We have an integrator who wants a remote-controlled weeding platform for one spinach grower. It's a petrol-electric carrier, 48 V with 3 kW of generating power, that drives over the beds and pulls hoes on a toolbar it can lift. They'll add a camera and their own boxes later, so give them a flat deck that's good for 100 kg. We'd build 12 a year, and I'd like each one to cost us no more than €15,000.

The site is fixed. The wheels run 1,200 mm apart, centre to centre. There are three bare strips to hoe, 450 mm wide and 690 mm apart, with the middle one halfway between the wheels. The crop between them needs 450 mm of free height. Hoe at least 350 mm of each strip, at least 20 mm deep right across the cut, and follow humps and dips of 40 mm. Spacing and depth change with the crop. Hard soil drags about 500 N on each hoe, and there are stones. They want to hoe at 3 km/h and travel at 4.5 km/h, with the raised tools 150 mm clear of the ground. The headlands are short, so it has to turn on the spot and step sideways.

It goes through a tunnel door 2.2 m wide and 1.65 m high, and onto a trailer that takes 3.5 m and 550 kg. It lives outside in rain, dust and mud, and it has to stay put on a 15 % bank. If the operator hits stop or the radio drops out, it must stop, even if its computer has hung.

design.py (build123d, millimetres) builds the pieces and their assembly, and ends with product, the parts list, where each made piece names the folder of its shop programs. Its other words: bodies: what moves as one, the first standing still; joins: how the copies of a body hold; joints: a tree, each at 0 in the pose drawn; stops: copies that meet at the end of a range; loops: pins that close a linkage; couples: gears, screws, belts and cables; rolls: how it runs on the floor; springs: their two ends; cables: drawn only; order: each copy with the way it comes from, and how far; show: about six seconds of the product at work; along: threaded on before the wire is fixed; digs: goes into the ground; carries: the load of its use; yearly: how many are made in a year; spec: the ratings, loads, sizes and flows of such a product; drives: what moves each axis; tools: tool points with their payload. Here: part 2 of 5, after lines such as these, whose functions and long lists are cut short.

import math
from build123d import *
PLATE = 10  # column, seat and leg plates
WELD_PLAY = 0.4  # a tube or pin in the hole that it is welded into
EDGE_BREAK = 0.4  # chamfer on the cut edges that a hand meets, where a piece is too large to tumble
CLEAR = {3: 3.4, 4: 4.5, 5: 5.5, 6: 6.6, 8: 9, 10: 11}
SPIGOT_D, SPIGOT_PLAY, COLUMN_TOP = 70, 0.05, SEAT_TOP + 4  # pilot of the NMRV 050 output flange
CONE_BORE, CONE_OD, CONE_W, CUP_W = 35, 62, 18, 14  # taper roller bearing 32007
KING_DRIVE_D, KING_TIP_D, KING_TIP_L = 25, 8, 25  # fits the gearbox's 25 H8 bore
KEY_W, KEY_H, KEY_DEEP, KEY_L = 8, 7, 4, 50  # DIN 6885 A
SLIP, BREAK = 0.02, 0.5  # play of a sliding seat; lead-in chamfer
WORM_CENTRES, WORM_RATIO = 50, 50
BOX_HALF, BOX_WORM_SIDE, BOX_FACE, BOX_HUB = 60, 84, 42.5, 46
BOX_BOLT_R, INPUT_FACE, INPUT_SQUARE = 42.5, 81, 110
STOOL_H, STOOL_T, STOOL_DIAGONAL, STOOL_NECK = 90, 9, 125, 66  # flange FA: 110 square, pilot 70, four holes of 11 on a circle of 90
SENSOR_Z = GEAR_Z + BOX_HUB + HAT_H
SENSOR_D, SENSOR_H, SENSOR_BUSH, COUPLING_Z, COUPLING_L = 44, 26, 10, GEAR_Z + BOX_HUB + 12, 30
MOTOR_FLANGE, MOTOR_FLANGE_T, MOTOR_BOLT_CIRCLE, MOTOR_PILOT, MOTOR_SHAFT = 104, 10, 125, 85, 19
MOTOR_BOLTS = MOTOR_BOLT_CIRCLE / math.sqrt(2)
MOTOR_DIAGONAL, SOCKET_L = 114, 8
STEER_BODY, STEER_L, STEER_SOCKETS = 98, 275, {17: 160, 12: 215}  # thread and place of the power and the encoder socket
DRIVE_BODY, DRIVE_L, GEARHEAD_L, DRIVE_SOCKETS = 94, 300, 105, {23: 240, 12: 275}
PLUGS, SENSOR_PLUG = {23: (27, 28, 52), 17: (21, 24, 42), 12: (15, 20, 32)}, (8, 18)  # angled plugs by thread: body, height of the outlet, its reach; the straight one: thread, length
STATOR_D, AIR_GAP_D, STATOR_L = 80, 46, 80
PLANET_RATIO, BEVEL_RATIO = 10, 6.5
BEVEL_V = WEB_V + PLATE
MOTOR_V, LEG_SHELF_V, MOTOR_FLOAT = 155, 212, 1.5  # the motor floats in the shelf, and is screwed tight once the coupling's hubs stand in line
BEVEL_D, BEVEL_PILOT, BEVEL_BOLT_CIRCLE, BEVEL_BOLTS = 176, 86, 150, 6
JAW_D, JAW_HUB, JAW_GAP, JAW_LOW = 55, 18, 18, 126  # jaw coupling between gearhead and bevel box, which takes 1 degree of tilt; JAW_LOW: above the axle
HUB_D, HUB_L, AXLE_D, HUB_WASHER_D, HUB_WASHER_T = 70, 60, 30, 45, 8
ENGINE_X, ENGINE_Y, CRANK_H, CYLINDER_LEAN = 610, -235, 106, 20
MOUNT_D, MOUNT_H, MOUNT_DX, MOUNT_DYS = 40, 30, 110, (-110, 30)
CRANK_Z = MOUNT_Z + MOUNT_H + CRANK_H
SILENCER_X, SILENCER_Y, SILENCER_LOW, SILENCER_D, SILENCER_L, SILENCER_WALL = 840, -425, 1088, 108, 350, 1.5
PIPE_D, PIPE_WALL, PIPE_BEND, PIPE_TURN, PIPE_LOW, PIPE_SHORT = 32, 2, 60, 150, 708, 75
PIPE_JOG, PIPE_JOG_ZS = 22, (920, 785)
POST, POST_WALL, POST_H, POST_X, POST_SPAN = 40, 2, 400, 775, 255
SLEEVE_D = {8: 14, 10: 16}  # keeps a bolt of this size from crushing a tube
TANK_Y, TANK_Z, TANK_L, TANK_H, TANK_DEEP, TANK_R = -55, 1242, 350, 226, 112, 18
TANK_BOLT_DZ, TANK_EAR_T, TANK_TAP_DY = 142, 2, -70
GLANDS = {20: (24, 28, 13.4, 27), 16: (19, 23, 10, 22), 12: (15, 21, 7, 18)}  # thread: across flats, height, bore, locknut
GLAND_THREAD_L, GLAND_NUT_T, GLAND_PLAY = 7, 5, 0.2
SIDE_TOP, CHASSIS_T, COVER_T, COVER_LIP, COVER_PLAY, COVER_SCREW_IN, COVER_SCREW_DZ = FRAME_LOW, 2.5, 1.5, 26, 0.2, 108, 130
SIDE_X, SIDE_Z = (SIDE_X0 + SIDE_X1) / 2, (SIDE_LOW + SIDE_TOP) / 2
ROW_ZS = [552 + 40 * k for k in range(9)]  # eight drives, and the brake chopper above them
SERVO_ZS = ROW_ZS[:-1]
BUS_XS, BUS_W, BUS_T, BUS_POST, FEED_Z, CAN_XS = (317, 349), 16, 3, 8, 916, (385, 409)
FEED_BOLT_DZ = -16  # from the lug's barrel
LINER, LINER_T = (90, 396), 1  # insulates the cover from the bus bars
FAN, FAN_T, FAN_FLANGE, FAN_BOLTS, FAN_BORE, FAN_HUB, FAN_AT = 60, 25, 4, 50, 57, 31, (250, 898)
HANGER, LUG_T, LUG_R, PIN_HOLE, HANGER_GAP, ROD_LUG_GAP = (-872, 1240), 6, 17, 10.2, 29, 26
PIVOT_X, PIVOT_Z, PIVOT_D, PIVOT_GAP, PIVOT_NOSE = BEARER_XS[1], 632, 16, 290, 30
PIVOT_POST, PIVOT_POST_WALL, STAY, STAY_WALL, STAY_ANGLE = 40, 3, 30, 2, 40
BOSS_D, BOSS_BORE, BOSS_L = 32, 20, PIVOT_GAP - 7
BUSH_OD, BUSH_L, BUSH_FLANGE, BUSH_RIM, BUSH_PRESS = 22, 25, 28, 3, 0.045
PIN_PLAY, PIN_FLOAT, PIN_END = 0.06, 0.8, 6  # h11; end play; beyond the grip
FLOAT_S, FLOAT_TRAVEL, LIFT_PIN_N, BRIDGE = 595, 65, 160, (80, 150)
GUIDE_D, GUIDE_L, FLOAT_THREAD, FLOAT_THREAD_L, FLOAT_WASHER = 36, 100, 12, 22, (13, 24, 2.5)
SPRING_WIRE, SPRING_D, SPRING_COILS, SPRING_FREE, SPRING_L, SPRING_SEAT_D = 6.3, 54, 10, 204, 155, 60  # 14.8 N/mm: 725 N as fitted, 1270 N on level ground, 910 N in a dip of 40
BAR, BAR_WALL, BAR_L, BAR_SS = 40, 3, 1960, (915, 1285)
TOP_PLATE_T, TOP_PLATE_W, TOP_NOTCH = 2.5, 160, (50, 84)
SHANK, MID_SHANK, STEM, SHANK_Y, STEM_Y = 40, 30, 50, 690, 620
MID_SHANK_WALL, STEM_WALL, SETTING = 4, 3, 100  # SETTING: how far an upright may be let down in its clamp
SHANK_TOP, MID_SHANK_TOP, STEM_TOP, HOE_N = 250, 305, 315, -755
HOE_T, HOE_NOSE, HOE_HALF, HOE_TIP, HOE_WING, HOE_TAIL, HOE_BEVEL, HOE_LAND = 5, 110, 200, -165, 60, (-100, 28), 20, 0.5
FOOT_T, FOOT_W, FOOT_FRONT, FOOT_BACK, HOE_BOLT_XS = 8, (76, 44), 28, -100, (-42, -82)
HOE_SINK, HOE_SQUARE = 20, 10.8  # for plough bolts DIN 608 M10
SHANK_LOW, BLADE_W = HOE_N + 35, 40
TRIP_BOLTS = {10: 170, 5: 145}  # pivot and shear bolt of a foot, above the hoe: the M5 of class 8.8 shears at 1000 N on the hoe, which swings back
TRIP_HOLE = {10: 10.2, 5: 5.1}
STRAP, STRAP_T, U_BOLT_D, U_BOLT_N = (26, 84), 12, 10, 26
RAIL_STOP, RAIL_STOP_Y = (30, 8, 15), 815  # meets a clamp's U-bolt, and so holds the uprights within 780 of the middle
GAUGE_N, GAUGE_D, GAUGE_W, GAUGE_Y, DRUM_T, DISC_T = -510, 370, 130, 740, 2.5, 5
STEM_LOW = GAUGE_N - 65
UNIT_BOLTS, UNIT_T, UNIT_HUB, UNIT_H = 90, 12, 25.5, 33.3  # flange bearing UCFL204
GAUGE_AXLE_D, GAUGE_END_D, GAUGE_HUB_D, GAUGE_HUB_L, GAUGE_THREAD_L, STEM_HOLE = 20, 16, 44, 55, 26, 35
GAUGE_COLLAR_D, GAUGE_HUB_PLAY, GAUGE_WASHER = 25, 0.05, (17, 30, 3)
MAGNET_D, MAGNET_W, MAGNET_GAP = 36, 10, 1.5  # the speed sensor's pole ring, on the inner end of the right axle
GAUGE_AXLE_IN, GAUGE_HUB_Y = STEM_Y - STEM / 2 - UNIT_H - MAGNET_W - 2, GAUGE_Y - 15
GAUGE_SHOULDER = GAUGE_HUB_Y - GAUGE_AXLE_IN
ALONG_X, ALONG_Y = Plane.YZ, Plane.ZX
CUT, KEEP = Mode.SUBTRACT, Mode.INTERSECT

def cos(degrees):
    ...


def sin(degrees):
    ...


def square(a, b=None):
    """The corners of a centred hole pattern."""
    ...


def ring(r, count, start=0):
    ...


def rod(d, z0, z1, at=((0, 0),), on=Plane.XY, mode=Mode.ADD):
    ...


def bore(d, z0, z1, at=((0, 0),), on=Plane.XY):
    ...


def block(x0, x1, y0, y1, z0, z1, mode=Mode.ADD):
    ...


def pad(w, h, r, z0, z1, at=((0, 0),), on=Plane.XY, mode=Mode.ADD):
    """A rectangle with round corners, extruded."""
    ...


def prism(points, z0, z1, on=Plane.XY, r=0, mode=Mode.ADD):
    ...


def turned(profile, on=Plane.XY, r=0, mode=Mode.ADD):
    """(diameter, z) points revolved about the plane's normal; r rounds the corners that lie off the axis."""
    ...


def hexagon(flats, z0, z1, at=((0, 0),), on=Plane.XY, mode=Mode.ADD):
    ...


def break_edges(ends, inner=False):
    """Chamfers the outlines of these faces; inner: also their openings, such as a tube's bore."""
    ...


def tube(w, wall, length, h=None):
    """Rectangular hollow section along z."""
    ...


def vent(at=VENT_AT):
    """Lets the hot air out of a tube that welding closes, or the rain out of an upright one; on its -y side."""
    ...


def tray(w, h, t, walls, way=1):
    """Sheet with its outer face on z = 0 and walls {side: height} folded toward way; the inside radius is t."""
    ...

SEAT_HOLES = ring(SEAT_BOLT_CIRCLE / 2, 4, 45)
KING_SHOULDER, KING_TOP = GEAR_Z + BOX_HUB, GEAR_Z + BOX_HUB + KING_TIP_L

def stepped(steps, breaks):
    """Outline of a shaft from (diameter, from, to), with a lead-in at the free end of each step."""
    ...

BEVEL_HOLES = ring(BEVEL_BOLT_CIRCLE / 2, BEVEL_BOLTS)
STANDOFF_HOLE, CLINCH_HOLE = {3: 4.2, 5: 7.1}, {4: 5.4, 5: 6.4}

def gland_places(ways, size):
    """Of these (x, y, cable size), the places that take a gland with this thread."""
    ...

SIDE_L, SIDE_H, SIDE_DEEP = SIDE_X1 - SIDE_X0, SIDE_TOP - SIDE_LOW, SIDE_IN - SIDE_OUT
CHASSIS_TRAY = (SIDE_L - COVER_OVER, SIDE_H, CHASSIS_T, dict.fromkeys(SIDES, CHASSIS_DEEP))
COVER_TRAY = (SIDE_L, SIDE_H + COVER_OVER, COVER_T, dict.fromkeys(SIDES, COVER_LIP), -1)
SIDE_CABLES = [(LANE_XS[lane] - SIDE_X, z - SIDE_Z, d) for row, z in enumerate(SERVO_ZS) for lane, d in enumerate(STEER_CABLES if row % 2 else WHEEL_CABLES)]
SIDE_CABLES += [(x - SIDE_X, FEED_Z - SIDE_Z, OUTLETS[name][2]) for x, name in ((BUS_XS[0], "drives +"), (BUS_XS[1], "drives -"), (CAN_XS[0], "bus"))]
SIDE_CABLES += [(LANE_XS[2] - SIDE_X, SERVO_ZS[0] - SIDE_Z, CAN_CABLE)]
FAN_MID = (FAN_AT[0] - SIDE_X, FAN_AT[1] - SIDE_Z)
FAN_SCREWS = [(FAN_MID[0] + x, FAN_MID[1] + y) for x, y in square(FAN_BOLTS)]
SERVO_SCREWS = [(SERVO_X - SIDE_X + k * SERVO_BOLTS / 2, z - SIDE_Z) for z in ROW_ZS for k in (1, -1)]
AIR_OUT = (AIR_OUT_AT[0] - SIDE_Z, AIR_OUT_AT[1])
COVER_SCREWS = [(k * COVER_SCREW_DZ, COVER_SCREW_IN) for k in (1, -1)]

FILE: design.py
def make_side_box_chassis():
    with BuildPart() as p:
        tray(*CHASSIS_TRAY)
        for size in GLANDS:
            bore(size + GLAND_PLAY, 0, CHASSIS_T, gland_places(SIDE_CABLES, size))
        bore(CLEAR[4], 0, CHASSIS_T, SERVO_SCREWS + FAN_SCREWS)
        bore(CLINCH_HOLE[5], -SIDE_L, SIDE_L, COVER_SCREWS, ALONG_X)
        bore(FAN_BORE, 0, CHASSIS_T, [FAN_MID])
        bore(FAN_BORE, -SIDE_L, 0, [AIR_OUT], ALONG_X)
        bore(CLEAR[4], -SIDE_L, 0, [(AIR_OUT[0] + y, AIR_OUT[1] + z) for y, z in square(FAN_BOLTS)], ALONG_X)
    return p.part


def side_box_cover_blank():
    with BuildPart() as p:
        tray(*COVER_TRAY)
        bore(CLEAR[6], -SIDE_L, SIDE_L, [(y, z - SIDE_DEEP) for y, z in COVER_SCREWS], ALONG_X)
    return p.part


def make_side_box_cover():
    with BuildPart() as p:
        add(side_box_cover_blank())
        break_edges(p.faces().group_by(Axis.Z)[0])
    return p.part


def make_cover_liner():
    with BuildPart() as p:
        pad(*LINER, 5, 0, LINER_T)
    return p.part


def make_bus_bar():
    with BuildPart() as p:
        pad(BUS_W, FEED_Z - SERVO_ZS[0] + 20, 3, 0, BUS_T, [(0, (FEED_Z + SERVO_ZS[0]) / 2 - SIDE_Z)])
        bore(CLEAR[4], 0, BUS_T, [(0, z - SIDE_Z) for z in ROW_ZS])
        bore(CLEAR[6], 0, BUS_T, [(0, FEED_Z + FEED_BOLT_DZ - SIDE_Z)])
    return p.part


# ---------------------------------------------------------------- toolbar
BAR_GAP = BAR_SS[1] - BAR_SS[0] - BAR
BEAM_L = PIVOT_NOSE + BAR_SS[0] - BAR / 2


def make_toolbar_rail():
    """Mitred at both ends; +x is the outside of the toolbar."""
    with BuildPart() as p:
        tube(BAR, BAR_WALL, BAR_L)
        mitres(BAR_L)
    return p.part


def make_toolbar_end():
    with BuildPart() as p:
        tube(BAR, BAR_WALL, BAR_GAP + 2 * BAR)
        mitres(BAR_GAP + 2 * BAR)
        vent()
    return p.part


def mitres(length):
    for end, way in ((0, 1), (length, -1)):
        prism([(end - way * BAR / 2, BAR), (end + way * 1.5 * BAR, -BAR), (end - way * BAR / 2, -BAR)], -BAR, BAR, ALONG_Y, mode=CUT)


def make_toolbar_tie():
    with BuildPart() as p:
        tube(BAR, BAR_WALL, BAR_GAP)
        vent()
    return p.part


def make_rail_stop():
    deep, wide, h = RAIL_STOP
    with BuildPart() as p:
        block(-deep / 2, deep / 2, -wide / 2, wide / 2, 0, h)
    return p.part


def make_toolbar_plate():
    """x runs forward from the front face of the rear rail."""
    half, (deep, wide) = TOP_PLATE_W / 2, TOP_NOTCH
    with BuildPart() as p:
        prism([(0, -half), (BAR_GAP + BAR / 2, -half), (BAR_GAP + BAR / 2, half), (0, half), (0, wide / 2), (deep, wide / 2), (deep, -wide / 2), (0, -wide / 2)], 0, TOP_PLATE_T, r=2)
        break_edges(p.faces().filter_by(Plane.XY))
    return p.part


def make_draw_beam():
    with BuildPart() as p:
        tube(BAR, BAR_WALL, BEAM_L)
        break_edges(p.faces().sort_by(Axis.Z)[:1], inner=True)
        bore(BOSS_D, -BAR, BAR, [(0, PIVOT_NOSE)], ALONG_X)
        vent()
    return p.part


def make_pivot_boss():
    with BuildPart() as p:
        rod(BOSS_D, 0, BOSS_L)
        bore(BUSH_OD, 0, BOSS_L)
        chamfer(p.edges().filter_by(GeomType.CIRCLE), BREAK)
        rod(BUSH_OD, BUSH_L, BOSS_L - BUSH_L)
        bore(BOSS_BORE, 0, BOSS_L)
    return p.part


E_CLIP = {6: (4, 9, 0.7), 10: (8, 16, 1), 16: (12, 23, 1.3)}  # DIN 6799 by shaft: groove, outside, thickness
PIVOT_GRIP, PIVOT_GROOVE = PIVOT_GAP + 2 * PIVOT_POST, E_CLIP[PIVOT_D][2] + 0.05
PIVOT_PIN_L = PIVOT_GRIP + 2 * PIN_END
PIVOT_GROOVE_IN = PIN_END - PIN_FLOAT / 2  # from the pin's end to the groove's inner flank


def make_pivot_pin():
    with BuildPart() as p:
        rod(PIVOT_D - PIN_PLAY, 0, PIVOT_PIN_L)
        chamfer(p.edges().filter_by(GeomType.CIRCLE), 1)
        for z in (PIVOT_GROOVE_IN - PIVOT_GROOVE, PIVOT_PIN_L - PIVOT_GROOVE_IN):
            turned([(E_CLIP[PIVOT_D][0], z), (PIVOT_D, z), (PIVOT_D, z + PIVOT_GROOVE), (E_CLIP[PIVOT_D][0], z + PIVOT_GROOVE)], mode=CUT)
    return p.part


# The float's heights, as n: the spring stands on the bridge, which lies under the draw beams.
GUIDE_END = GUIDE_L / 2 + BUSH_RIM
SPRING_TOP = SPRING_L - BAR / 2
SEAT_NOSE = SPRING_TOP - GUIDE_END - FLOAT_TRAVEL
FLOAT_OUTLINE = stepped([(FLOAT_THREAD, -FLOAT_THREAD_L, 0), (PIVOT_D - PIN_PLAY, 0, GUIDE_END + SPRING_TOP + LUG_T / 2)], {FLOAT_THREAD: 1.2})


def make_beam_bridge():
    with BuildPart() as p:
        pad(*BRIDGE, 5, 0, PLATE)
        bore(GUIDE_D + WELD_PLAY, 0, PLATE)
    return p.part


def make_float_guide():
    with BuildPart() as p:
        rod(GUIDE_D, 0, GUIDE_L)
        bore(BUSH_OD, 0, GUIDE_L)
        chamfer(p.edges().filter_by(GeomType.CIRCLE), BREAK)
    return p.part


def make_float_rod():
    """The shoulder for its washer lies on z = 0."""
    with BuildPart() as p:
        turned([(0, -FLOAT_THREAD_L), *FLOAT_OUTLINE, (0, FLOAT_OUTLINE[-1][1])])
    return p.part


SEAT_OUTLINE = [(GUIDE_D - 2, -SEAT_NOSE), (GUIDE_D, 1 - SEAT_NOSE), (GUIDE_D, 0), (SPRING_SEAT_D, 0)]


def make_spring_seat():
    """The spring bears on z = 0; the nose centres it, and is the float's upper stop."""
    with BuildPart() as p:
        turned([(0, -SEAT_NOSE), *SEAT_OUTLINE, (SPRING_SEAT_D, LUG_T), (0, LUG_T)])
        bore(PIVOT_D, -SEAT_NOSE, LUG_T)
    return p.part


def make_rod_lug():
    """The pin is at the origin."""
    with BuildPart() as p:
        rod(2 * LUG_R, 0, LUG_T)
        block(-LUG_R, LUG_R, SPRING_TOP + LUG_T - LIFT_PIN_N, 0, 0, LUG_T)
        bore(PIN_HOLE, 0, LUG_T)
    return p.part


def make_float_spring():
    with BuildPart() as p:
        rod(SPRING_D, 0, SPRING_L)
        bore(SPRING_D - 2 * SPRING_WIRE, 0, SPRING_L)
    return p.part


SHANK_HOLES = [(TRIP_HOLE[d], HOE_N + height - SHANK_LOW) for d, height in TRIP_BOLTS.items()]
BLADE_HOLES = [(TRIP_HOLE[d], height - HOE_T - FOOT_T) for d, height in TRIP_BOLTS.items()]


def shank_tube(size, wall, top):
    tube(size, wall, top - SHANK_LOW)
    for d, z in SHANK_HOLES:
        bore(d, -size, size, [(z, 0)], ALONG_Y)


def make_shank():
    with BuildPart() as p:
        shank_tube(SHANK, BAR_WALL, SHANK_TOP)
        break_edges(p.faces().filter_by(Plane.XY), inner=True)
    return p.part


def make_middle_shank():
    with BuildPart() as p:
        shank_tube(MID_SHANK, MID_SHANK_WALL, MID_SHANK_TOP)
        break_edges(p.faces().filter_by(Plane.XY), inner=True)
    return p.part


def make_foot_blade():
    """It stands on the foot, at y = 0, and lies against the shank's left side."""
    pivot = BLADE_HOLES[0][1]
    with BuildPart() as p:
        block(-BLADE_W / 2, BLADE_W / 2, 0, pivot, 0, PLATE)
        rod(BLADE_W, 0, PLATE, [(0, pivot)])
        for d, y in BLADE_HOLES:
            bore(d, 0, PLATE, [(0, y)])
    return p.part


def plough_squares(t):
    for x in HOE_BOLT_XS:
        block(x - HOE_SQUARE / 2, x + HOE_SQUARE / 2, -HOE_SQUARE / 2, HOE_SQUARE / 2, 0, t, CUT)


def make_shank_foot():
    right = [(FOOT_BACK, -FOOT_W[1] / 2), (-FOOT_FRONT, -FOOT_W[0] / 2), (FOOT_FRONT, -FOOT_W[0] / 2)]
    with BuildPart() as p:
        prism(right + [(x, -y) for x, y in reversed(right)], 0, FOOT_T, r=4)
        plough_squares(FOOT_T)
    return p.part


HOE_EDGE = [(HOE_TIP, -HOE_HALF), (HOE_NOSE, 0), (HOE_TIP, HOE_HALF)]
HOE_RIGHT = [(HOE_TAIL[0], -HOE_TAIL[1]), (HOE_TAIL[0] + HOE_WING, -HOE_TAIL[1] - HOE_WING / 2), (HOE_TIP - HOE_WING, -HOE_HALF)]
HOE_BACK = [(x, -y) for x, y in reversed(HOE_RIGHT)] + HOE_RIGHT


def hoe_blank():
    with BuildPart() as p:
        prism(HOE_EDGE + HOE_BACK, 0, HOE_T)
        plough_squares(HOE_T)
    return p.part


def make_hoe():
    """A sweep, bevelled from above along both leading edges; its other edges are broken."""
    run = HOE_T / math.tan(math.radians(HOE_BEVEL))
    with BuildPart() as p:
        add(hoe_blank())
        chamfer([edge for face in p.faces().filter_by(Plane.XY) for edge in face.outer_wire().edges().sort_by(Axis.X)[:-2]], EDGE_BREAK)
        for a, b in zip(HOE_EDGE, HOE_EDGE[1:]):
            way = (Vector(b) - Vector(a)).normalized()
            prism([(0, HOE_LAND), (run, HOE_LAND + HOE_T), (0, HOE_LAND + HOE_T)], -HOE_HALF, 3 * HOE_HALF, Plane(a, (-way.Y, way.X, 0), way), mode=CUT)
        for x in HOE_BOLT_XS:
            turned([(0, 0), (HOE_SINK, 0), (10, (HOE_SINK - 10) / 2), (0, (HOE_SINK - 10) / 2)], Plane((x, 0, 0)), mode=CUT)
    return p.part


def make_clamp_strap():
    with BuildPart() as p:
        pad(*STRAP, 6, 0, STRAP_T)
        bore(CLEAR[U_BOLT_D], 0, STRAP_T, ring(U_BOLT_N, 2, 90))
    return p.part


STEM_HOLES = [(STEM_HOLE, GAUGE_N - STEM_LOW), *[(SLEEVE_D[10], GAUGE_N - STEM_LOW + k * UNIT_BOLTS / 2) for k in (1, -1)]]


def make_gauge_stem():
    with BuildPart() as p:
        tube(STEM, STEM_WALL, STEM_TOP - STEM_LOW)
        break_edges(p.faces().filter_by(Plane.XY), inner=True)
        for d, z in STEM_HOLES:
            bore(d, -STEM, STEM, [(z, 0)], ALONG_Y)
    return p.part


def make_stem_sleeve():
    with BuildPart() as p:
        rod(SLEEVE_D[10], 0, STEM)
        bore(CLEAR[10], 0, STEM)
    return p.part


def make_gauge_drum():
    with BuildPart() as p:
        rod(GAUGE_D, 0, GAUGE_W)
        bore(GAUGE_D - 2 * DRUM_T, 0, GAUGE_W)
        chamfer(p.edges().filter_by(GeomType.CIRCLE), EDGE_BREAK)
    return p.part


def make_gauge_disc():
    with BuildPart() as p:
        rod(GAUGE_D - 2 * DRUM_T - WELD_PLAY, 0, DISC_T)
        bore(GAUGE_HUB_D + WELD_PLAY, 0, DISC_T)
    return p.part


def make_gauge_hub():
    with BuildPart() as p:
        rod(GAUGE_HUB_D, 0, GAUGE_HUB_L)
        bore(GAUGE_AXLE_D, 0, GAUGE_HUB_L)
        chamfer(p.edges().filter_by(GeomType.CIRCLE), BREAK)
    return p.part


GAUGE_AXLE_L = GAUGE_SHOULDER + GAUGE_HUB_L + GAUGE_THREAD_L
GAUGE_JOURNAL_L, GAUGE_SEAT_END = STEM_Y + STEM / 2 + UNIT_H - GAUGE_AXLE_IN, GAUGE_SHOULDER + GAUGE_HUB_L - 5
GAUGE_OUTLINE = stepped([(GAUGE_AXLE_D - SLIP, 0, GAUGE_JOURNAL_L), (GAUGE_COLLAR_D, GAUGE_JOURNAL_L, GAUGE_SHOULDER), (GAUGE_AXLE_D - GAUGE_HUB_PLAY, GAUGE_SHOULDER, GAUGE_SEAT_END),
                         (GAUGE_END_D, GAUGE_SEAT_END, GAUGE_AXLE_L)], {GAUGE_END_D: 1.5, GAUGE_COLLAR_D: 0.3})


def make_gauge_axle():
    with BuildPart() as p:
        turned([(0, 0), *GAUGE_OUTLINE, (0, GAUGE_AXLE_L)])
    return p.part


# ---------------------------------------------------------------- bought: fasteners and bearings
HEX = {5: (8, 3.5, 4.7), 6: (10, 4, 3), 8: (13, 5.3, 6.8), 10: (16, 6.4, 8.4), 16: (24, 10, 14.8)}  # across flats, head, nut
BUTTON = {3: (5.7, 1.65, 2), 4: (7.6, 2.2, 2.5), 5: (9.5, 2.75, 3), 6: (10.5, 3.3, 4), 8: (14, 4.4, 5)}  # head, its height, key
CAP = {6: (10, 5), 8: (13, 6), 10: (16, 8)}
LOCK_NUT = {4: (7, 3.2, 5), 5: (8, 4.7, 6.2), 6: (10, 5.2, 7), 8: (13, 6.8, 9.2), 10: (16, 8.4, 11.4), 12: (18, 10.8, 14.4), 16: (24, 14.8, 19.6)}  # across flats, hexagon, with the nylon ring
CLINCH_D = {4: 7.9, 5: 8.7}


def shank(d, length):
    turned([(0, 0), (d, 0), (d, 0.5 - length), (d - 1, -length), (0, -length)])


def make_hex_bolt(d, length):
    with BuildPart() as p:
        hexagon(HEX[d][0], 0, HEX[d][1])
        shank(d, length)
    return p.part


def make_cap_screw(d, length):
    with BuildPart() as p:
        rod(CAP[d][0], 0, d)
        chamfer(p.edges().sort_by(Axis.Z)[-1], d / 12)
        hexagon(CAP[d][1], 0.45 * d, d, mode=CUT)
        shank(d, length)
    return p.part


def make_button_screw(d, length):
    head, high, key = BUTTON[d]
    with BuildPart() as p:
        turned([(0, 0), (head, 0), (head, 0.15 * high), (0.85 * head, 0.55 * high), (0.5 * head, high), (0, high)])
        hexagon(key, 0.35 * high, high, mode=CUT)
        shank(d, length)
    return p.part


PLOUGH_HEAD, PLOUGH_L = 19.6, 30


def make_plough_bolt():
    with BuildPart() as p:
        turned([(0, 0), (PLOUGH_HEAD, 0), (10, 5 - PLOUGH_HEAD / 2), (0, 5 - PLOUGH_HEAD / 2)])
        block(-5.2, 5.2, -5.2, 5.2, -8.4, 0)
        shank(10, PLOUGH_L)
    return p.part


def make_set_screw(d, length):
    with BuildPart() as p:
        shank(d, length)
        hexagon(d / 2, -0.4 * length, 0, mode=CUT)
    return p.part


def make_nut(d, high=None, flats=None):
    with BuildPart() as p:
        hexagon(flats or HEX[d][0], 0, high or HEX[d][2])
        bore(d, 0, high or HEX[d][2])
    return p.part


def make_lock_nut(d):
    flats, steel, high = LOCK_NUT[d]
    with BuildPart() as p:
        hexagon(flats, 0, steel)
        turned([(0, steel), (0.94 * flats, steel), (0.8 * flats, high), (0, high)])
        bore(d, 0, high)
    return p.part


def make_clinch_nut(d):
    with BuildPart() as p:
        turned([(d, -0.9), (CLINCH_HOLE[d], -0.9), (CLINCH_HOLE[d], 0), (CLINCH_D[d], 0), (CLINCH_D[d], 2), (d, 2)])
    return p.part


def make_gland(size):
    """Its sealing ring lies on z = 0."""
    flats, high, way, nut = GLANDS[size]
    with BuildPart() as p:
        turned([(0, -GLAND_THREAD_L), (size - 1.4, -GLAND_THREAD_L), (size, 0.7 - GLAND_THREAD_L), (size, 0), (flats, 0), (flats, 1), (0.96 * flats, 1), (0.96 * flats, 0.75 * high), (way + 2.4, high), (0, high)])
        hexagon(flats, 1, 5.5)
        hexagon(flats, 6.5, 0.64 * high)
        bore(way, -GLAND_THREAD_L, high)
    return p.part


def make_sleeve(inner, outer, length):
    """A washer or a clinch standoff."""
    with BuildPart() as p:
        rod(outer, 0, length)
        bore(inner, 0, length)
    return p.part


def make_key():
    with BuildPart() as p:
        with BuildSketch():
            SlotOverall(KEY_L, KEY_W)
        extrude(amount=KEY_H)
    return p.part


PIN_D, PIN_HEAD = 10, (16, 3)


def make_pin(grip):
    (head, high), (groove, outside, t), body = PIN_HEAD, E_CLIP[PIN_D], PIN_D - PIN_PLAY
    a, b, end = -grip - PIN_FLOAT, -grip - PIN_FLOAT - t - 0.05, -grip - PIN_END
    with BuildPart() as p:
        turned([(0, high), (head - 2, high), (head, high - 1), (head, 0), (body, 0), (body, a), (groove, a), (groove, b), (body, b), (body, end + 1), (PIN_D - 2, end), (0, end)])
    return p.part


def make_e_clip(d):
    groove, outside, t = E_CLIP[d]
    with BuildPart() as p:
        rod(outside, 0, t)
        bore(groove, 0, t)
        block(0, outside, -0.43 * groove, 0.43 * groove, 0, t, CUT)
    return p.part


def u_bolt_half(upright):
    return upright / 2 + 1 + U_BOLT_D / 2


def u_bolt_length(upright):
    return upright + BAR + STRAP_T + 15


def make_u_bolt(upright):
    """Square U-bolt: the inside of its back lies on x = 0 and its legs point to +x."""
    half, long = u_bolt_half(upright), u_bolt_length(upright)
    with BuildPart() as p:
        with BuildLine() as path:
            FilletPolyline((long, half), (-U_BOLT_D / 2, half), (-U_BOLT_D / 2, -half), (long, -half), radius=U_BOLT_D / 2 + 4)
        with BuildSketch(ALONG_X.offset(long)):
            with Locations((half, 0)):
                Circle(U_BOLT_D / 2)
        sweep(path=path.line)
    return p.part


def make_bearing_cup():
    """32007: the cup's back lies on z = 0, the cone's on z = CONE_W."""
    with BuildPart() as p:
        turned([(CONE_OD - 1.6, 0), (CONE_OD, 0.8), (CONE_OD, CUP_W), (58.1, CUP_W), (49.7, 0)])
    return p.part


def make_bearing_cone():
    with BuildPart() as p:
        turned([(CONE_BORE, 0), (42, 0), (42, 2), (40.2, 2), (46.2, 15), (49, 15), (49, CONE_W), (CONE_BORE + 1.6, CONE_W), (CONE_BORE, CONE_W - 0.8)])
        turned([(40.2, 3.2), (50.7, 1.8), (57.05, 12.4), (45, 13.9)])  # the rollers in their cage
    return p.part


def make_ball_bearing(inner, outer, wide):
    """A shielded bearing inside a bought unit, from z = 0."""
    a, b = inner + 0.3 * (outer - inner), inner + 0.7 * (outer - inner)
    with BuildPart() as p:
        turned([(inner + 0.04, 0), (a, 0), (a, 0.8), (b, 0.8), (b, 0), (outer, 0), (outer, wide), (b, wide), (b, wide - 0.8), (a, wide - 0.8), (a, wide), (inner + 0.04, wide)])
    return p.part


def make_lip_seal(shaft, outer, wide):
    """The air side lies on z = 0; the lip is drawn free, smaller than its shaft."""
    h = outer - shaft
    with BuildPart() as p:
        turned([(shaft + 0.4 * h, 0), (outer - 1, 0), (outer, 0.6), (outer, wide), (shaft + 0.75 * h, wide), (shaft + 0.75 * h, 0.3 * wide), (shaft + 0.4 * h, 0.3 * wide),
                (shaft + 0.4 * h, 0.9 * wide), (shaft + 0.2 * h, 0.9 * wide), (shaft - 0.12 * h, 0.7 * wide), (shaft + 0.2 * h, 0.3 * wide)])
    return p.part


KING_NUT_H = 11


def make_kingpin_nut():
    with BuildPart() as p:
        turned([(CONE_BORE, 0), (44, 0), (52, 2), (52, KING_NUT_H), (CONE_BORE, KING_NUT_H)])
        with Locations((0, 0, KING_NUT_H / 2)), PolarLocations(26, 4):
            Box(4, 5, KING_NUT_H, mode=CUT)
    return p.part


def make_bush():
    with BuildPart() as p:
        turned([(PIVOT_D + 0.05, BUSH_RIM), (BUSH_FLANGE, BUSH_RIM), (BUSH_FLANGE, 0), (BUSH_OD + BUSH_PRESS, 0), (BUSH_OD + BUSH_PRESS, BUSH_RIM + 0.5 - BUSH_L),
                (BUSH_OD - 1, BUSH_RIM - BUSH_L), (PIVOT_D + 0.05, BUSH_RIM - BUSH_L)])
    return p.part


def make_flange_bearing_housing():
    with BuildPart() as p:
        prism([(0, 34), (-78, 0), (0, -34), (78, 0)], 0, UNIT_T, r=13)
        rod(60, 0, UNIT_HUB)
        bore(36, 0, UNIT_HUB)
        bore(40, 6, 24)
        bore(12, 0, UNIT_T, ring(UNIT_BOLTS / 2, 2))
    return p.part


def radial(z, angle):
    """The plane at height z whose normal points outward at this angle."""
    return Plane((0, 0, z), (0, 0, 1), (cos(angle), sin(angle), 0))


RING_D, GRUBS = 28.2, [radial(UNIT_H - 4.4, angle) for angle in (30, 150)]


def make_flange_bearing_insert():
    with BuildPart() as p:
        rod(RING_D, 2.3, UNIT_H)
        rod(39.9, 6.1, 23.9)
        bore(GAUGE_AXLE_D, 0, UNIT_H)
        for grub in GRUBS:
            bore(6, 0, RING_D, on=grub)
    return p.part


SPEED_GLAND, SPEED_EAR = (42, 18, 36), 2


def make_speed_sensor():
    """A cap over the inner flange bearing, centred on its boss; a Hall chip in the wall of its small bore reads the magnet ring."""
    with BuildPart() as p:
        pad(UNIT_BOLTS + 24, 26, 12, 0, SPEED_EAR)
        pad(68, 66, 14, 0, 46)
        fillet(p.edges().group_by(Axis.Z)[-1], 4)
        bore(60.4, 0, UNIT_H - UNIT_T)
        bore(MAGNET_D + 2 * MAGNET_GAP, 0, UNIT_H - UNIT_T + MAGNET_W + 5)
        bore(CLEAR[10], 0, SPEED_EAR, ring(UNIT_BOLTS / 2, 2))
        rod(10, 25, SPEED_GLAND[0], [SPEED_GLAND[1:]], ALONG_X)
    return p.part


# ---------------------------------------------------------------- bought: worm gearbox (output along z, motor toward -x, worm at -y)
WORM_AXIS = Plane((0, -WORM_CENTRES, 0), (0, 1, 0), (1, 0, 0))
WORM_WHEEL_D, WORM_D, WORM_HUB_D = 75, 24.6, 40
BOX_HOLES = ring(BOX_BOLT_R, 4, 45)


def make_worm_housing():
    mid, deep = (BOX_HALF - BOX_WORM_SIDE) / 2, BOX_HALF + BOX_WORM_SIDE
    with BuildPart() as p:
        for k in (1, -1):
            pad(2 * BOX_HALF, deep, 3, k * 25, k * BOX_FACE, [(0, mid)])  # the two rims
            pad(2 * BOX_HALF - 12, deep - 12, 4, k * 31, k * BOX_FACE, [(0, mid)], mode=CUT)
        rod(106, -38, 38)
        rod(80, -BOX_HUB, BOX_HUB)
        rod(18, -BOX_HUB, BOX_HUB, BOX_HOLES)
        rod(8, -43, 43, ring(47, 4))  # heads of the cover screws
        block(-52, 52, -72, 0, -26, 26)
        for z in (-18, -9, 0, 9, 18):
            pad(2 * BOX_HALF - 6, deep - 5, 10, z - 1.2, z + 1.2, [(0, mid)])  # fins
        pad(62, 62, 8, 48, BOX_HALF, on=WORM_AXIS)
        rod(78, 12 - INPUT_FACE, -48, on=WORM_AXIS)
        pad(INPUT_SQUARE, INPUT_SQUARE, 8, -INPUT_FACE, 13 - INPUT_FACE, on=WORM_AXIS)
        bore(MOTOR_PILOT + 0.05, -INPUT_FACE, 5 - INPUT_FACE, on=WORM_AXIS)
        bore(6, -INPUT_FACE, 13 - INPUT_FACE, square(MOTOR_BOLTS), WORM_AXIS)
        turned([(0, -INPUT_FACE), (47, -INPUT_FACE), (47, -62), (55, -62), (55, -49), (38, -49), (38, 38), (47, 38), (47, BOX_HALF), (0, BOX_HALF)], WORM_AXIS, mode=CUT)
        turned([(0, -BOX_HUB), (62, -BOX_HUB), (62, -35), (68, -35), (68, -20), (60, -20), (60, -17), (90, -17), (90, 17), (60, 17), (60, 20), (68, 20), (68, 35), (62, 35), (62, BOX_HUB), (0, BOX_HUB)], mode=CUT)
        bore(5, BOX_HALF - 8, BOX_HALF, square(46), WORM_AXIS)
        for k in (1, -1):
            bore(8, k * (BOX_HUB - 13), k * BOX_HUB, BOX_HOLES)
            bore(8.5, k * (BOX_HALF - 7), k * BOX_HALF, [(y, z) for y in (-64 - 8, 40) for z in (35, -35)], ALONG_X)  # foot holes
        for y0, y1 in ((-BOX_WORM_SIDE, 7 - BOX_WORM_SIDE), (BOX_HALF - 7, BOX_HALF)):
            bore(8.5, y0, y1, square(70, 80), ALONG_Y)
    return p.part


def make_worm_cap():
    with BuildPart() as p:
        turned([(0, BOX_HALF), (47, BOX_HALF), (47, BOX_HALF - 6), (43, BOX_HALF - 6), (43, BOX_HALF - 2), (0, BOX_HALF - 2)])
    return p.part


def make_output_flange():
    with BuildPart() as p:
        block(-INPUT_SQUARE / 2, INPUT_SQUARE / 2, -INPUT_SQUARE / 2, INPUT_SQUARE / 2, -STOOL_H, STOOL_T - STOOL_H)
        rod(STOOL_DIAGONAL, -STOOL_H, STOOL_T - STOOL_H, mode=KEEP)
        rod(STOOL_NECK, -STOOL_H, -BOX_HUB)
        rod(98, -BOX_HUB - 5, -BOX_HUB)
        bore(STOOL_NECK - 10, -STOOL_H, -BOX_HUB)
        bore(SPIGOT_D, -STOOL_H, 5 - STOOL_H)
        bore(CLEAR[10], -STOOL_H, STOOL_T - STOOL_H, SEAT_HOLES)
    return p.part


def keyed_bore(d, key, to, z0, z1):
    bore(d, z0, z1)
    block(0, to, -key / 2, key / 2, z0, z1, CUT)


def make_worm_wheel():
    with BuildPart() as p:
        turned([(0, -BOX_HUB), (WORM_HUB_D, -BOX_HUB), (WORM_HUB_D, -20), (48, -20), (48, -12), (82, -12), (82, 12), (48, 12), (48, 20), (WORM_HUB_D, 20), (WORM_HUB_D, BOX_HUB), (0, BOX_HUB)])
        Torus(WORM_CENTRES, WORM_CENTRES - WORM_WHEEL_D / 2, mode=CUT)
        keyed_bore(KING_DRIVE_D, KEY_W, KING_DRIVE_D / 2 + 3.3, -BOX_HUB, BOX_HUB)
    return p.part


def make_worm():
    with BuildPart() as p:
        turned([(0, -75), (30, -75), (30, -49), (35, -49), (35, -36), (WORM_D, -33), (WORM_D, 38), (20, 38), (20, 52), (0, 52)])
        for k in range(-4, 5):
            turned([(18, 4.7 * k - 0.5), (26, 4.7 * k - 1.8), (26, 4.7 * k + 1.8), (18, 4.7 * k + 0.5)], mode=CUT)  # the thread
        keyed_bore(MOTOR_SHAFT, 6, MOTOR_SHAFT / 2 + 2.8, -75, -39)
    return p.part


# ---------------------------------------------------------------- bought: motors (flange on z = 0, shaft toward -z)
STEER_STACK, STEER_BEARINGS, STEER_ENCODER = 85, (8, 186), 208
DRIVE_STACK, DRIVE_BEARINGS, DRIVE_BRAKE, DRIVE_ENCODER = 134, (108, 222), 240, 272
ENCODER_L, BRAKE_L, ROTOR_D, END_CAP = 20, 28, 20, 10


def motor_flange():
    pad(MOTOR_FLANGE, MOTOR_FLANGE, 7, 0, MOTOR_FLANGE_T)
    rod(MOTOR_PILOT, -3, 0)
    bore(CLEAR[6], 0, MOTOR_FLANGE_T, square(MOTOR_BOLTS))


def motor_body(side, z0, z1, diagonal=MOTOR_DIAGONAL):
    """A square frame with its corners cut off."""
    a, b = side / 2, diagonal / math.sqrt(2) - side / 2
    prism([(a, -b), (a, b), (b, a), (-b, a), (-a, b), (-a, -b), (-b, -a), (b, -a)], z0, z1)


def motor_sockets(side, sockets):
    """Threaded sockets on square bases, on the face at y = side / 2."""
    for d, z in sockets.items():
        pad(d + 5, d + 5, 2, side / 4, side / 2, [(z, 0)], ALONG_Y)
        rod(d, side / 2, side / 2 + math.copysign(SOCKET_L, side), [(z, 0)], ALONG_Y)


def motor_room(bearings, end):
    front, rear = bearings
    turned([(0, front - 12), (24, front - 12), (24, front), (47, front), (47, front + 16), (STATOR_D, front + 16), (STATOR_D, rear - 2), (47, rear - 2), (47, rear + 14),
            (24, rear + 14), (24, rear + 18), (STATOR_D, rear + 18), (STATOR_D, end - 5), (0, end - 5)], mode=CUT)

def make_steering_motor_case():
    with BuildPart() as p:
        rod(STEER_BODY - 2, 200, STEER_L)
        fillet(p.edges().sort_by(Axis.Z)[-1], 5)
        motor_body(STEER_BODY - 8, MOTOR_FLANGE_T, 70, 100)
        motor_body(STEER_BODY, 70, 200)
        motor_body(STEER_BODY - 2, 200, 245, 104)
        motor_flange()
        motor_sockets(-STEER_BODY, STEER_SOCKETS)
        motor_room(STEER_BEARINGS, STEER_L)
    return p.part


def make_gearmotor_case():
    with BuildPart() as p:
        motor_body(DRIVE_BODY, GEARHEAD_L, DRIVE_L)
        chamfer(p.edges().group_by(Axis.Z)[-1], 2)
        block(-DRIVE_BODY, DRIVE_BODY, -DRIVE_BODY, DRIVE_BODY, DRIVE_L - END_CAP - 1, DRIVE_L - END_CAP, CUT)  # seam of the end cap
        motor_body(DRIVE_BODY - 2, DRIVE_L - END_CAP - 1, DRIVE_L - END_CAP, MOTOR_DIAGONAL - 2)
        rod(6, DRIVE_L, DRIVE_L + 1.5, ring(22, 3, 90))  # heads of its screws
        motor_sockets(DRIVE_BODY, DRIVE_SOCKETS)
        motor_room(DRIVE_BEARINGS, DRIVE_L)
    return p.part


def make_plug(d):
    """Its ring screws onto a socket that stands on z = 0; the cable leaves along +x, gripped in the nose."""
    body, height, reach = PLUGS[d]
    with BuildPart() as p:
        turned([(0, 1), (body, 1), (body, 12), (body - 4, 13), (body - 4, height), (0, height)])
        turned([(0, 1 - body / 2), (body - 4, 1 - body / 2), (body - 2, 2 - body / 2), (body - 2, 0.65 * reach), (body - 5, 0.7 * reach), (body - 6, reach), (0, reach)], ALONG_X.shift_origin((0, 0, height)))
        bore(d, 0, SOCKET_L)
    return p.part


SUN_D, PLANET_D, PLANETS_Z, PLANETS_W = 8, 32, 72, 22


def make_gearhead_housing():
    with BuildPart() as p:
        motor_body(DRIVE_BODY - 8, MOTOR_FLANGE_T, GEARHEAD_L - 22, 98)
        motor_body(DRIVE_BODY, GEARHEAD_L - 22, GEARHEAD_L - 1)
        rod(STATOR_D, GEARHEAD_L - 1, GEARHEAD_L)
        motor_flange()
        turned([(0, -3), (24, -3), (24, 6), (47, 6), (47, 52), (SUN_D + 2 * PLANET_D + 0.4, 52), (SUN_D + 2 * PLANET_D + 0.4, GEARHEAD_L - 6), (24, GEARHEAD_L - 6), (24, GEARHEAD_L), (0, GEARHEAD_L)], mode=CUT)
    return p.part


def keyed_shaft(end):
    turned([(0, end), (MOTOR_SHAFT - 1.5, end), (MOTOR_SHAFT - SLIP, end + 0.7), (MOTOR_SHAFT - SLIP, 0), (0, 0)])
    block(0, MOTOR_SHAFT / 2 + 2.5, -3, 3, end + 3, end + 28)


def make_planet_carrier():
    with BuildPart() as p:
        keyed_shaft(-35)
        turned([(0, 0), (ROTOR_D, 0), (ROTOR_D, 50), (28, 50), (28, 56), (66, 56), (66, PLANETS_Z - 2), (0, PLANETS_Z - 2)])
        rod(10, PLANETS_Z - 2, PLANETS_Z, ring((SUN_D + PLANET_D) / 2, 3))
        rod(PLANET_D - 0.4, PLANETS_Z, PLANETS_Z + PLANETS_W, ring((SUN_D + PLANET_D) / 2, 3))  # planets
    return p.part


def rotor(bearings, stack, end):
    rod(ROTOR_D, bearings[0] - 8, end)
    rod(26, bearings[0] + 14, bearings[1])
    rod(AIR_GAP_D - 1, stack, stack + STATOR_L)


def make_steering_rotor():
    with BuildPart() as p:
        keyed_shaft(-40)
        rotor(STEER_BEARINGS, STEER_STACK, STEER_ENCODER + ENCODER_L - 4)
    return p.part


def make_drive_rotor():
    with BuildPart() as p:
        rod(SUN_D, PLANETS_Z, DRIVE_BEARINGS[0])
        rotor(DRIVE_BEARINGS, DRIVE_STACK, DRIVE_ENCODER + ENCODER_L - 4)
    return p.part


def make_stator():
    with BuildPart() as p:
        rod(STATOR_D, 0, STATOR_L)
        rod(STATOR_D - 8, -5, STATOR_L + 5)  # end windings
        bore(AIR_GAP_D, -5, STATOR_L + 5)
    return p.part


def make_encoder():
    with BuildPart() as p:
        rod(STATOR_D, 0, 2)
        rod(48, 0, ENCODER_L)
        bore(ROTOR_D + 0.4, 0, ENCODER_L - 2)
    return p.part


def make_brake():
    with BuildPart() as p:
        turned([(ROTOR_D + 0.4, 0), (STATOR_D, 0), (STATOR_D, 18), (60, 18), (60, 24), (76, 24), (76, BRAKE_L), (ROTOR_D + 0.4, BRAKE_L)])
    return p.part


# ---------------------------------------------------------------- bought: bevel gearbox (axle along z, which is v; y up)
PINION_AXIS = Plane((0, 0, MOTOR_V), (1, 0, 0), (0, 1, 0))
CROWN_D, PINION_BEARINGS, AXLE_BEARINGS, AXLE_SEAL_V, BEVEL_SPLIT = 132, (76, 100), (72, 176), 60, 112
NECK_TOP, NECK_RING, BEVEL_LUGS = JAW_LOW - 3, (48, 59, 5), ring(BEVEL_D / 2 - 1, 4, 45)
AXLE_END = 2 - HUB_L / 2


def make_bevel_housing():
    with BuildPart() as p:
        turned([(0, BEVEL_SPLIT), (BEVEL_D - 8, BEVEL_SPLIT), (BEVEL_D - 10, 160), (130, 186), (70, 192), (56, 204), (0, 204)])
        fillet([e for e in p.edges().filter_by(GeomType.CIRCLE) if e.radius > 40 and e.center().Z > BEVEL_SPLIT + 1], 18)
        fillet([e for e in p.edges().filter_by(GeomType.CIRCLE) if 20 < e.radius < 40], 7)  # the boss blends into the dome
        rod(16, BEVEL_SPLIT, BEVEL_SPLIT + 14, BEVEL_LUGS)
        hexagon(10, BEVEL_SPLIT + 14, BEVEL_SPLIT + 18, BEVEL_LUGS)  # heads of the cover's screws
        pad(76, 72, 12, 30, 112, on=PINION_AXIS)
        rod(58, 112, NECK_TOP - NECK_RING[2], on=PINION_AXIS)
        rod(NECK_RING[0], 112, NECK_TOP, on=PINION_AXIS)
        rod(10, 112, 117, square(56, 52), PINION_AXIS)  # screw heads of the neck
        turned([(0, BEVEL_SPLIT), (144, BEVEL_SPLIT), (144, 162), (110, 174), (47, 174), (47, 190), (30, 190), (30, 196), (0, 196)], mode=CUT)
        turned([(0, 40), (36, 40), (36, PINION_BEARINGS[0]), (47, PINION_BEARINGS[0]), (47, PINION_BEARINGS[1] + 12), (40, PINION_BEARINGS[1] + 12), (40, NECK_TOP), (0, NECK_TOP)], PINION_AXIS, mode=CUT)
    return p.part


def make_bevel_cover():
    with BuildPart() as p:
        turned([(0, AXLE_SEAL_V - 1), (BEVEL_PILOT - 2, AXLE_SEAL_V - 1), (BEVEL_PILOT, AXLE_SEAL_V), (BEVEL_PILOT, BEVEL_V), (BEVEL_D, BEVEL_V), (BEVEL_D, BEVEL_V + 18),
                (BEVEL_D - 16, BEVEL_V + 21), (BEVEL_D - 16, BEVEL_SPLIT - 9), (BEVEL_D - 2, BEVEL_SPLIT - 7), (BEVEL_D - 2, BEVEL_SPLIT), (0, BEVEL_SPLIT)])
        rod(16, BEVEL_SPLIT - 12, BEVEL_SPLIT, BEVEL_LUGS)
        turned([(0, AXLE_SEAL_V - 1), (52, AXLE_SEAL_V - 1), (52, AXLE_BEARINGS[0]), (72, AXLE_BEARINGS[0]), (72, 94), (130, 98), (144, BEVEL_SPLIT), (0, BEVEL_SPLIT)], mode=CUT)
        bore(8, BEVEL_V, BEVEL_V + 17, BEVEL_HOLES)
    return p.part


def make_axle():
    """The output shaft with its crown wheel."""
    pitch = CROWN_D / BEVEL_RATIO / 2
    with BuildPart() as p:
        turned([(0, AXLE_END), (AXLE_D - 2, AXLE_END), (AXLE_D - SLIP, AXLE_END + 1), (AXLE_D - SLIP, HUB_L / 2), (35, HUB_L / 2), (35, 89), (44, 89), (44, 122), (CROWN_D - 6, 126), (CROWN_D, 132),
                (CROWN_D, MOTOR_V - pitch - 0.2), (CROWN_D * 2 / 3, MOTOR_V - pitch * 2 / 3 - 0.2), (80, 138), (28, 138), (28, AXLE_BEARINGS[1]), (20, AXLE_BEARINGS[1]), (20, 190), (0, 190)])
        bore(10, AXLE_END, AXLE_END + 24)
        with BuildSketch(ALONG_X.offset(AXLE_D / 2 - KEY_DEEP)):
            with Locations((0, 1)):
                SlotOverall(KEY_L, KEY_W, rotation=90)
        extrude(amount=KEY_H, mode=CUT)
    return p.part


def make_pinion():
    pitch, end = CROWN_D / BEVEL_RATIO, JAW_LOW + JAW_HUB + 3
    with BuildPart() as p:
        turned([(0, CROWN_D / 3), (pitch * 2 / 3, CROWN_D / 3), (pitch, CROWN_D / 2), (pitch - 3, CROWN_D / 2 + 4), (30, CROWN_D / 2 + 7), (30, PINION_BEARINGS[0]), (25, PINION_BEARINGS[0]),
                (25, JAW_LOW), (MOTOR_SHAFT - SLIP, JAW_LOW), (MOTOR_SHAFT - SLIP, end - 0.7), (MOTOR_SHAFT - 1.5, end), (0, end)])
        block(0, MOTOR_SHAFT / 2 + 2.5, -3, 3, JAW_LOW + 1, end - 2)  # its key
    return p.part


JAW_SCREW = radial(JAW_HUB / 2, 0)


def jaws(count, z0, z1, mode=Mode.ADD):
    """Sixteenths of a ring, evenly spaced."""
    for a in (22.5 + 360 * n / count for n in range(count)):
        prism([(r * cos(a + k * 11.25), r * sin(a + k * 11.25)) for r, k in ((17, -1), (JAW_D, -1), (JAW_D, 1), (17, 1))], z0, z1, mode=mode)


def make_jaw_hub():
    with BuildPart() as p:
        jaws(4, JAW_HUB, JAW_HUB + JAW_GAP - 2)
        rod(JAW_D, 0, JAW_HUB + JAW_GAP, mode=KEEP)
        rod(JAW_D, 0, JAW_HUB)
        keyed_bore(MOTOR_SHAFT, 6, MOTOR_SHAFT / 2 + 2.8, 0, JAW_HUB)
        bore(5, 0, JAW_D, on=JAW_SCREW)
    return p.part


def make_jaw_spider():
    with BuildPart() as p:
        rod(JAW_D - 1, 0, JAW_GAP)
        bore(27, 0, JAW_GAP)
        jaws(8, 0, JAW_GAP, CUT)
    return p.part


# ---------------------------------------------------------------- bought: steering sensor
def make_angle_sensor():
    with BuildPart() as p:
        rod(SENSOR_D, 0, SENSOR_H)
        fillet(p.edges().sort_by(Axis.Z)[-1], 4)
        rod(SENSOR_BUSH, -9, 0)
        rod(SENSOR_PLUG[0], 0, SENSOR_D / 2 + SOCKET_L, [(0, SENSOR_H / 2)], ALONG_X)
        bore(6.05, -9, 13)
        bore(12.4, 9, 13)
    return p.part


def make_sensor_plug():
    d, long = SENSOR_PLUG
    with BuildPart() as p:
        turned([(0, 1), (d + 2, 1), (d + 2, 0.7 * long), (d - 2, long), (0, long)])
        bore(d, 0, SOCKET_L)
    return p.part


def make_sensor_shaft():
    with BuildPart() as p:
        rod(6, COUPLING_Z + COUPLING_L - 13 - SENSOR_Z, 12)
        rod(12, 9.1, 12.9)  # its magnet
    return p.part


COUPLING_D, COUPLING_SCREWS = 24, [(KING_TIP_D, radial(6, -45)), (6, radial(COUPLING_L - 6, -45))]  # shaft, place


def make_coupling():
    with BuildPart() as p:
        rod(COUPLING_D, 0, COUPLING_L)
        chamfer(p.edges().filter_by(GeomType.CIRCLE), 1)
        for z in (11, 18):
            turned([(19, z), (26, z), (26, z + 1), (19, z + 1)], mode=CUT)
        bore(KING_TIP_D, 0, KING_TOP - COUPLING_Z + 0.5)
        bore(6, 0, COUPLING_L)
        for d, screw in COUPLING_SCREWS:
            bore(4, 0, COUPLING_D, on=screw)
    return p.part


# ---------------------------------------------------------------- bought: generator set (origin on the crank, in the cylinder's plane)
CYLINDER = Plane((0, 0, 0), (0, 1, 0), (cos(CYLINDER_LEAN), 0, sin(CYLINDER_LEAN)))
ENGINE_FEET = [(k * MOUNT_DX, y) for k in (1, -1) for y in MOUNT_DYS]
ENGINE_FOOT_T, HEAD_END = 10, 222
PORT = (SILENCER_X + 2 * PIPE_BEND * cos(PIPE_TURN) + PIPE_JOG * sin(PIPE_TURN) - ENGINE_X, SILENCER_Y + 2 * PIPE_BEND * sin(PIPE_TURN) - PIPE_JOG * cos(PIPE_TURN) - ENGINE_Y)
PORT_Z, PIPE_END = 85, PIPE_LOW + PIPE_SHORT - CRANK_Z
SPARK_PLUG = Plane(CYLINDER.from_local_coords((-40, 35, 195)), z_dir=CYLINDER.from_local_coords((-1, 1, 1)))  # it points out in front of the rail, with 190 for its spanner
FILTER_AT, FILTER_Y, CARBURETTOR = (46, 220), 115, (180, 85)  # the filter's cover comes off sideways, with 40 to the cradle's post


def make_engine_block():
    with BuildPart() as p:
        pad(170, 180, 50, -65, 65, [(-5, -5)], Plane((0, 0, 0), (0, 0, 1), (0, 1, 0)))
        block(-70, 70, -60, 60, -CRANK_H, -60)
        pad(2 * MOUNT_DX + 30, MOUNT_DYS[1] - MOUNT_DYS[0] + 36, 10, -CRANK_H, ENGINE_FOOT_T - CRANK_H, [(0, sum(MOUNT_DYS) / 2)])
        rod(78, 60, 170, on=CYLINDER)
        for k in range(8):
            pad(108, 112, 14, 96 + 11 * k, 99 + 11 * k, on=CYLINDER)  # fins
        pad(96, 104, 12, 165, HEAD_END, on=CYLINDER)
        rod(14, -5, 50, on=SPARK_PLUG)  # spark plug cap
        rod(34, 45, FILTER_Y, [(58, CARBURETTOR[0])], ALONG_Y)
        rod(46, 16, 86, [CARBURETTOR])
        bore(CLEAR[8], -CRANK_H, ENGINE_FOOT_T - CRANK_H, ENGINE_FEET)
    return p.part


def make_valve_cover():
    with BuildPart() as p:
        with BuildSketch(CYLINDER.offset(HEAD_END + 4)):
            RectangleRounded(92, 104, 18)
        with BuildSketch(CYLINDER.offset(HEAD_END + 40)):
            RectangleRounded(70, 82, 16)
        loft()
        fillet(p.faces().sort_by(Axis(CYLINDER.origin, CYLINDER.z_dir))[-1].edges(), 6)
        pad(110, 122, 10, HEAD_END, HEAD_END + 4, on=CYLINDER)
        hexagon(10, HEAD_END + 4, HEAD_END + 9, square(96, 108), CYLINDER)
    return p.part


def make_air_filter():
    z, x = FILTER_AT
    with BuildPart() as p:
        pad(140, 150, 16, FILTER_Y, FILTER_Y + 40, [FILTER_AT], ALONG_Y)
        pad(150, 160, 20, FILTER_Y + 40, FILTER_Y + 60, [FILTER_AT], ALONG_Y)
        fillet(p.edges().group_by(Axis.Y)[-1], 6)
        for dx in (25, 50):
            block(x + dx - 4, x + dx + 4, FILTER_Y - 5, FILTER_Y + 1, z - 60, z + 60)  # ribs
    return p.part


def make_fan_shroud():
    with BuildPart() as p:
        turned([(0, 65), (224, 65), (224, 140), (170, 160), (160, 195), (0, 200)], ALONG_Y)
        bore(8, 192, 200, ring(58, 12), ALONG_Y)  # air inlets of the recoil starter
    return p.part


def make_alternator():
    with BuildPart() as p:
        turned([(0, -65), (180, -65), (180, -150), (160, -168), (0, -168)], ALONG_Y)
        block(-45, 45, -150, -80, 80, 112)  # rectifier and regulator
        bore(10, -168, -160, ring(55, 10), ALONG_Y)
    return p.part


def make_exhaust_elbow():
    """A corrugated hose from the head, ending in a cuff over the pipe."""
    x, y = PORT
    with BuildPart() as p:
        with BuildLine() as path:
            FilletPolyline((x, -56, PORT_Z), (x, y, PORT_Z), (x, y, PIPE_END), radius=30)
        with BuildSketch(Plane((x, y, PIPE_END))):
            Circle(PIPE_D / 2 + 2)
            Circle(PIPE_D / 2 - PIPE_WALL, mode=CUT)
        sweep(path=path.line)
        rod(PIPE_D + 6, PIPE_END - 12, PIPE_END + 4, [PORT])
        bore(PIPE_D, PIPE_END - 12, PIPE_END, [PORT])
        bore(PIPE_D - 2 * PIPE_WALL, PIPE_END, PIPE_END + 4, [PORT])
        rod(PIPE_D + 16, -60, -54, [(PORT_Z, x)], ALONG_Y)
    return p.part


def make_exhaust_clip():
    with BuildPart() as p:
        rod(PIPE_D + 8, 0, 10)
        rod(9, -14, 14, [(5, PIPE_D / 2 + 8)], ALONG_Y)
        bore(PIPE_D + 6, 0, 10)
    return p.part


def make_engine_mount():
    with BuildPart() as p:
        turned([(0, 0), (MOUNT_D, 0), (MOUNT_D, 2), (MOUNT_D - 4, MOUNT_H / 2), (MOUNT_D, MOUNT_H - 2), (MOUNT_D, MOUNT_H), (0, MOUNT_H)])
        shank(8, 18)
        bore(8, MOUNT_H - 12, MOUNT_H)
    return p.part


# ---------------------------------------------------------------- bought: tank (x forward from its posts)
TANK_EARS = square(POST_SPAN, 2 * TANK_BOLT_DZ)
FILLER_X = TANK_DEEP / 2 + 2
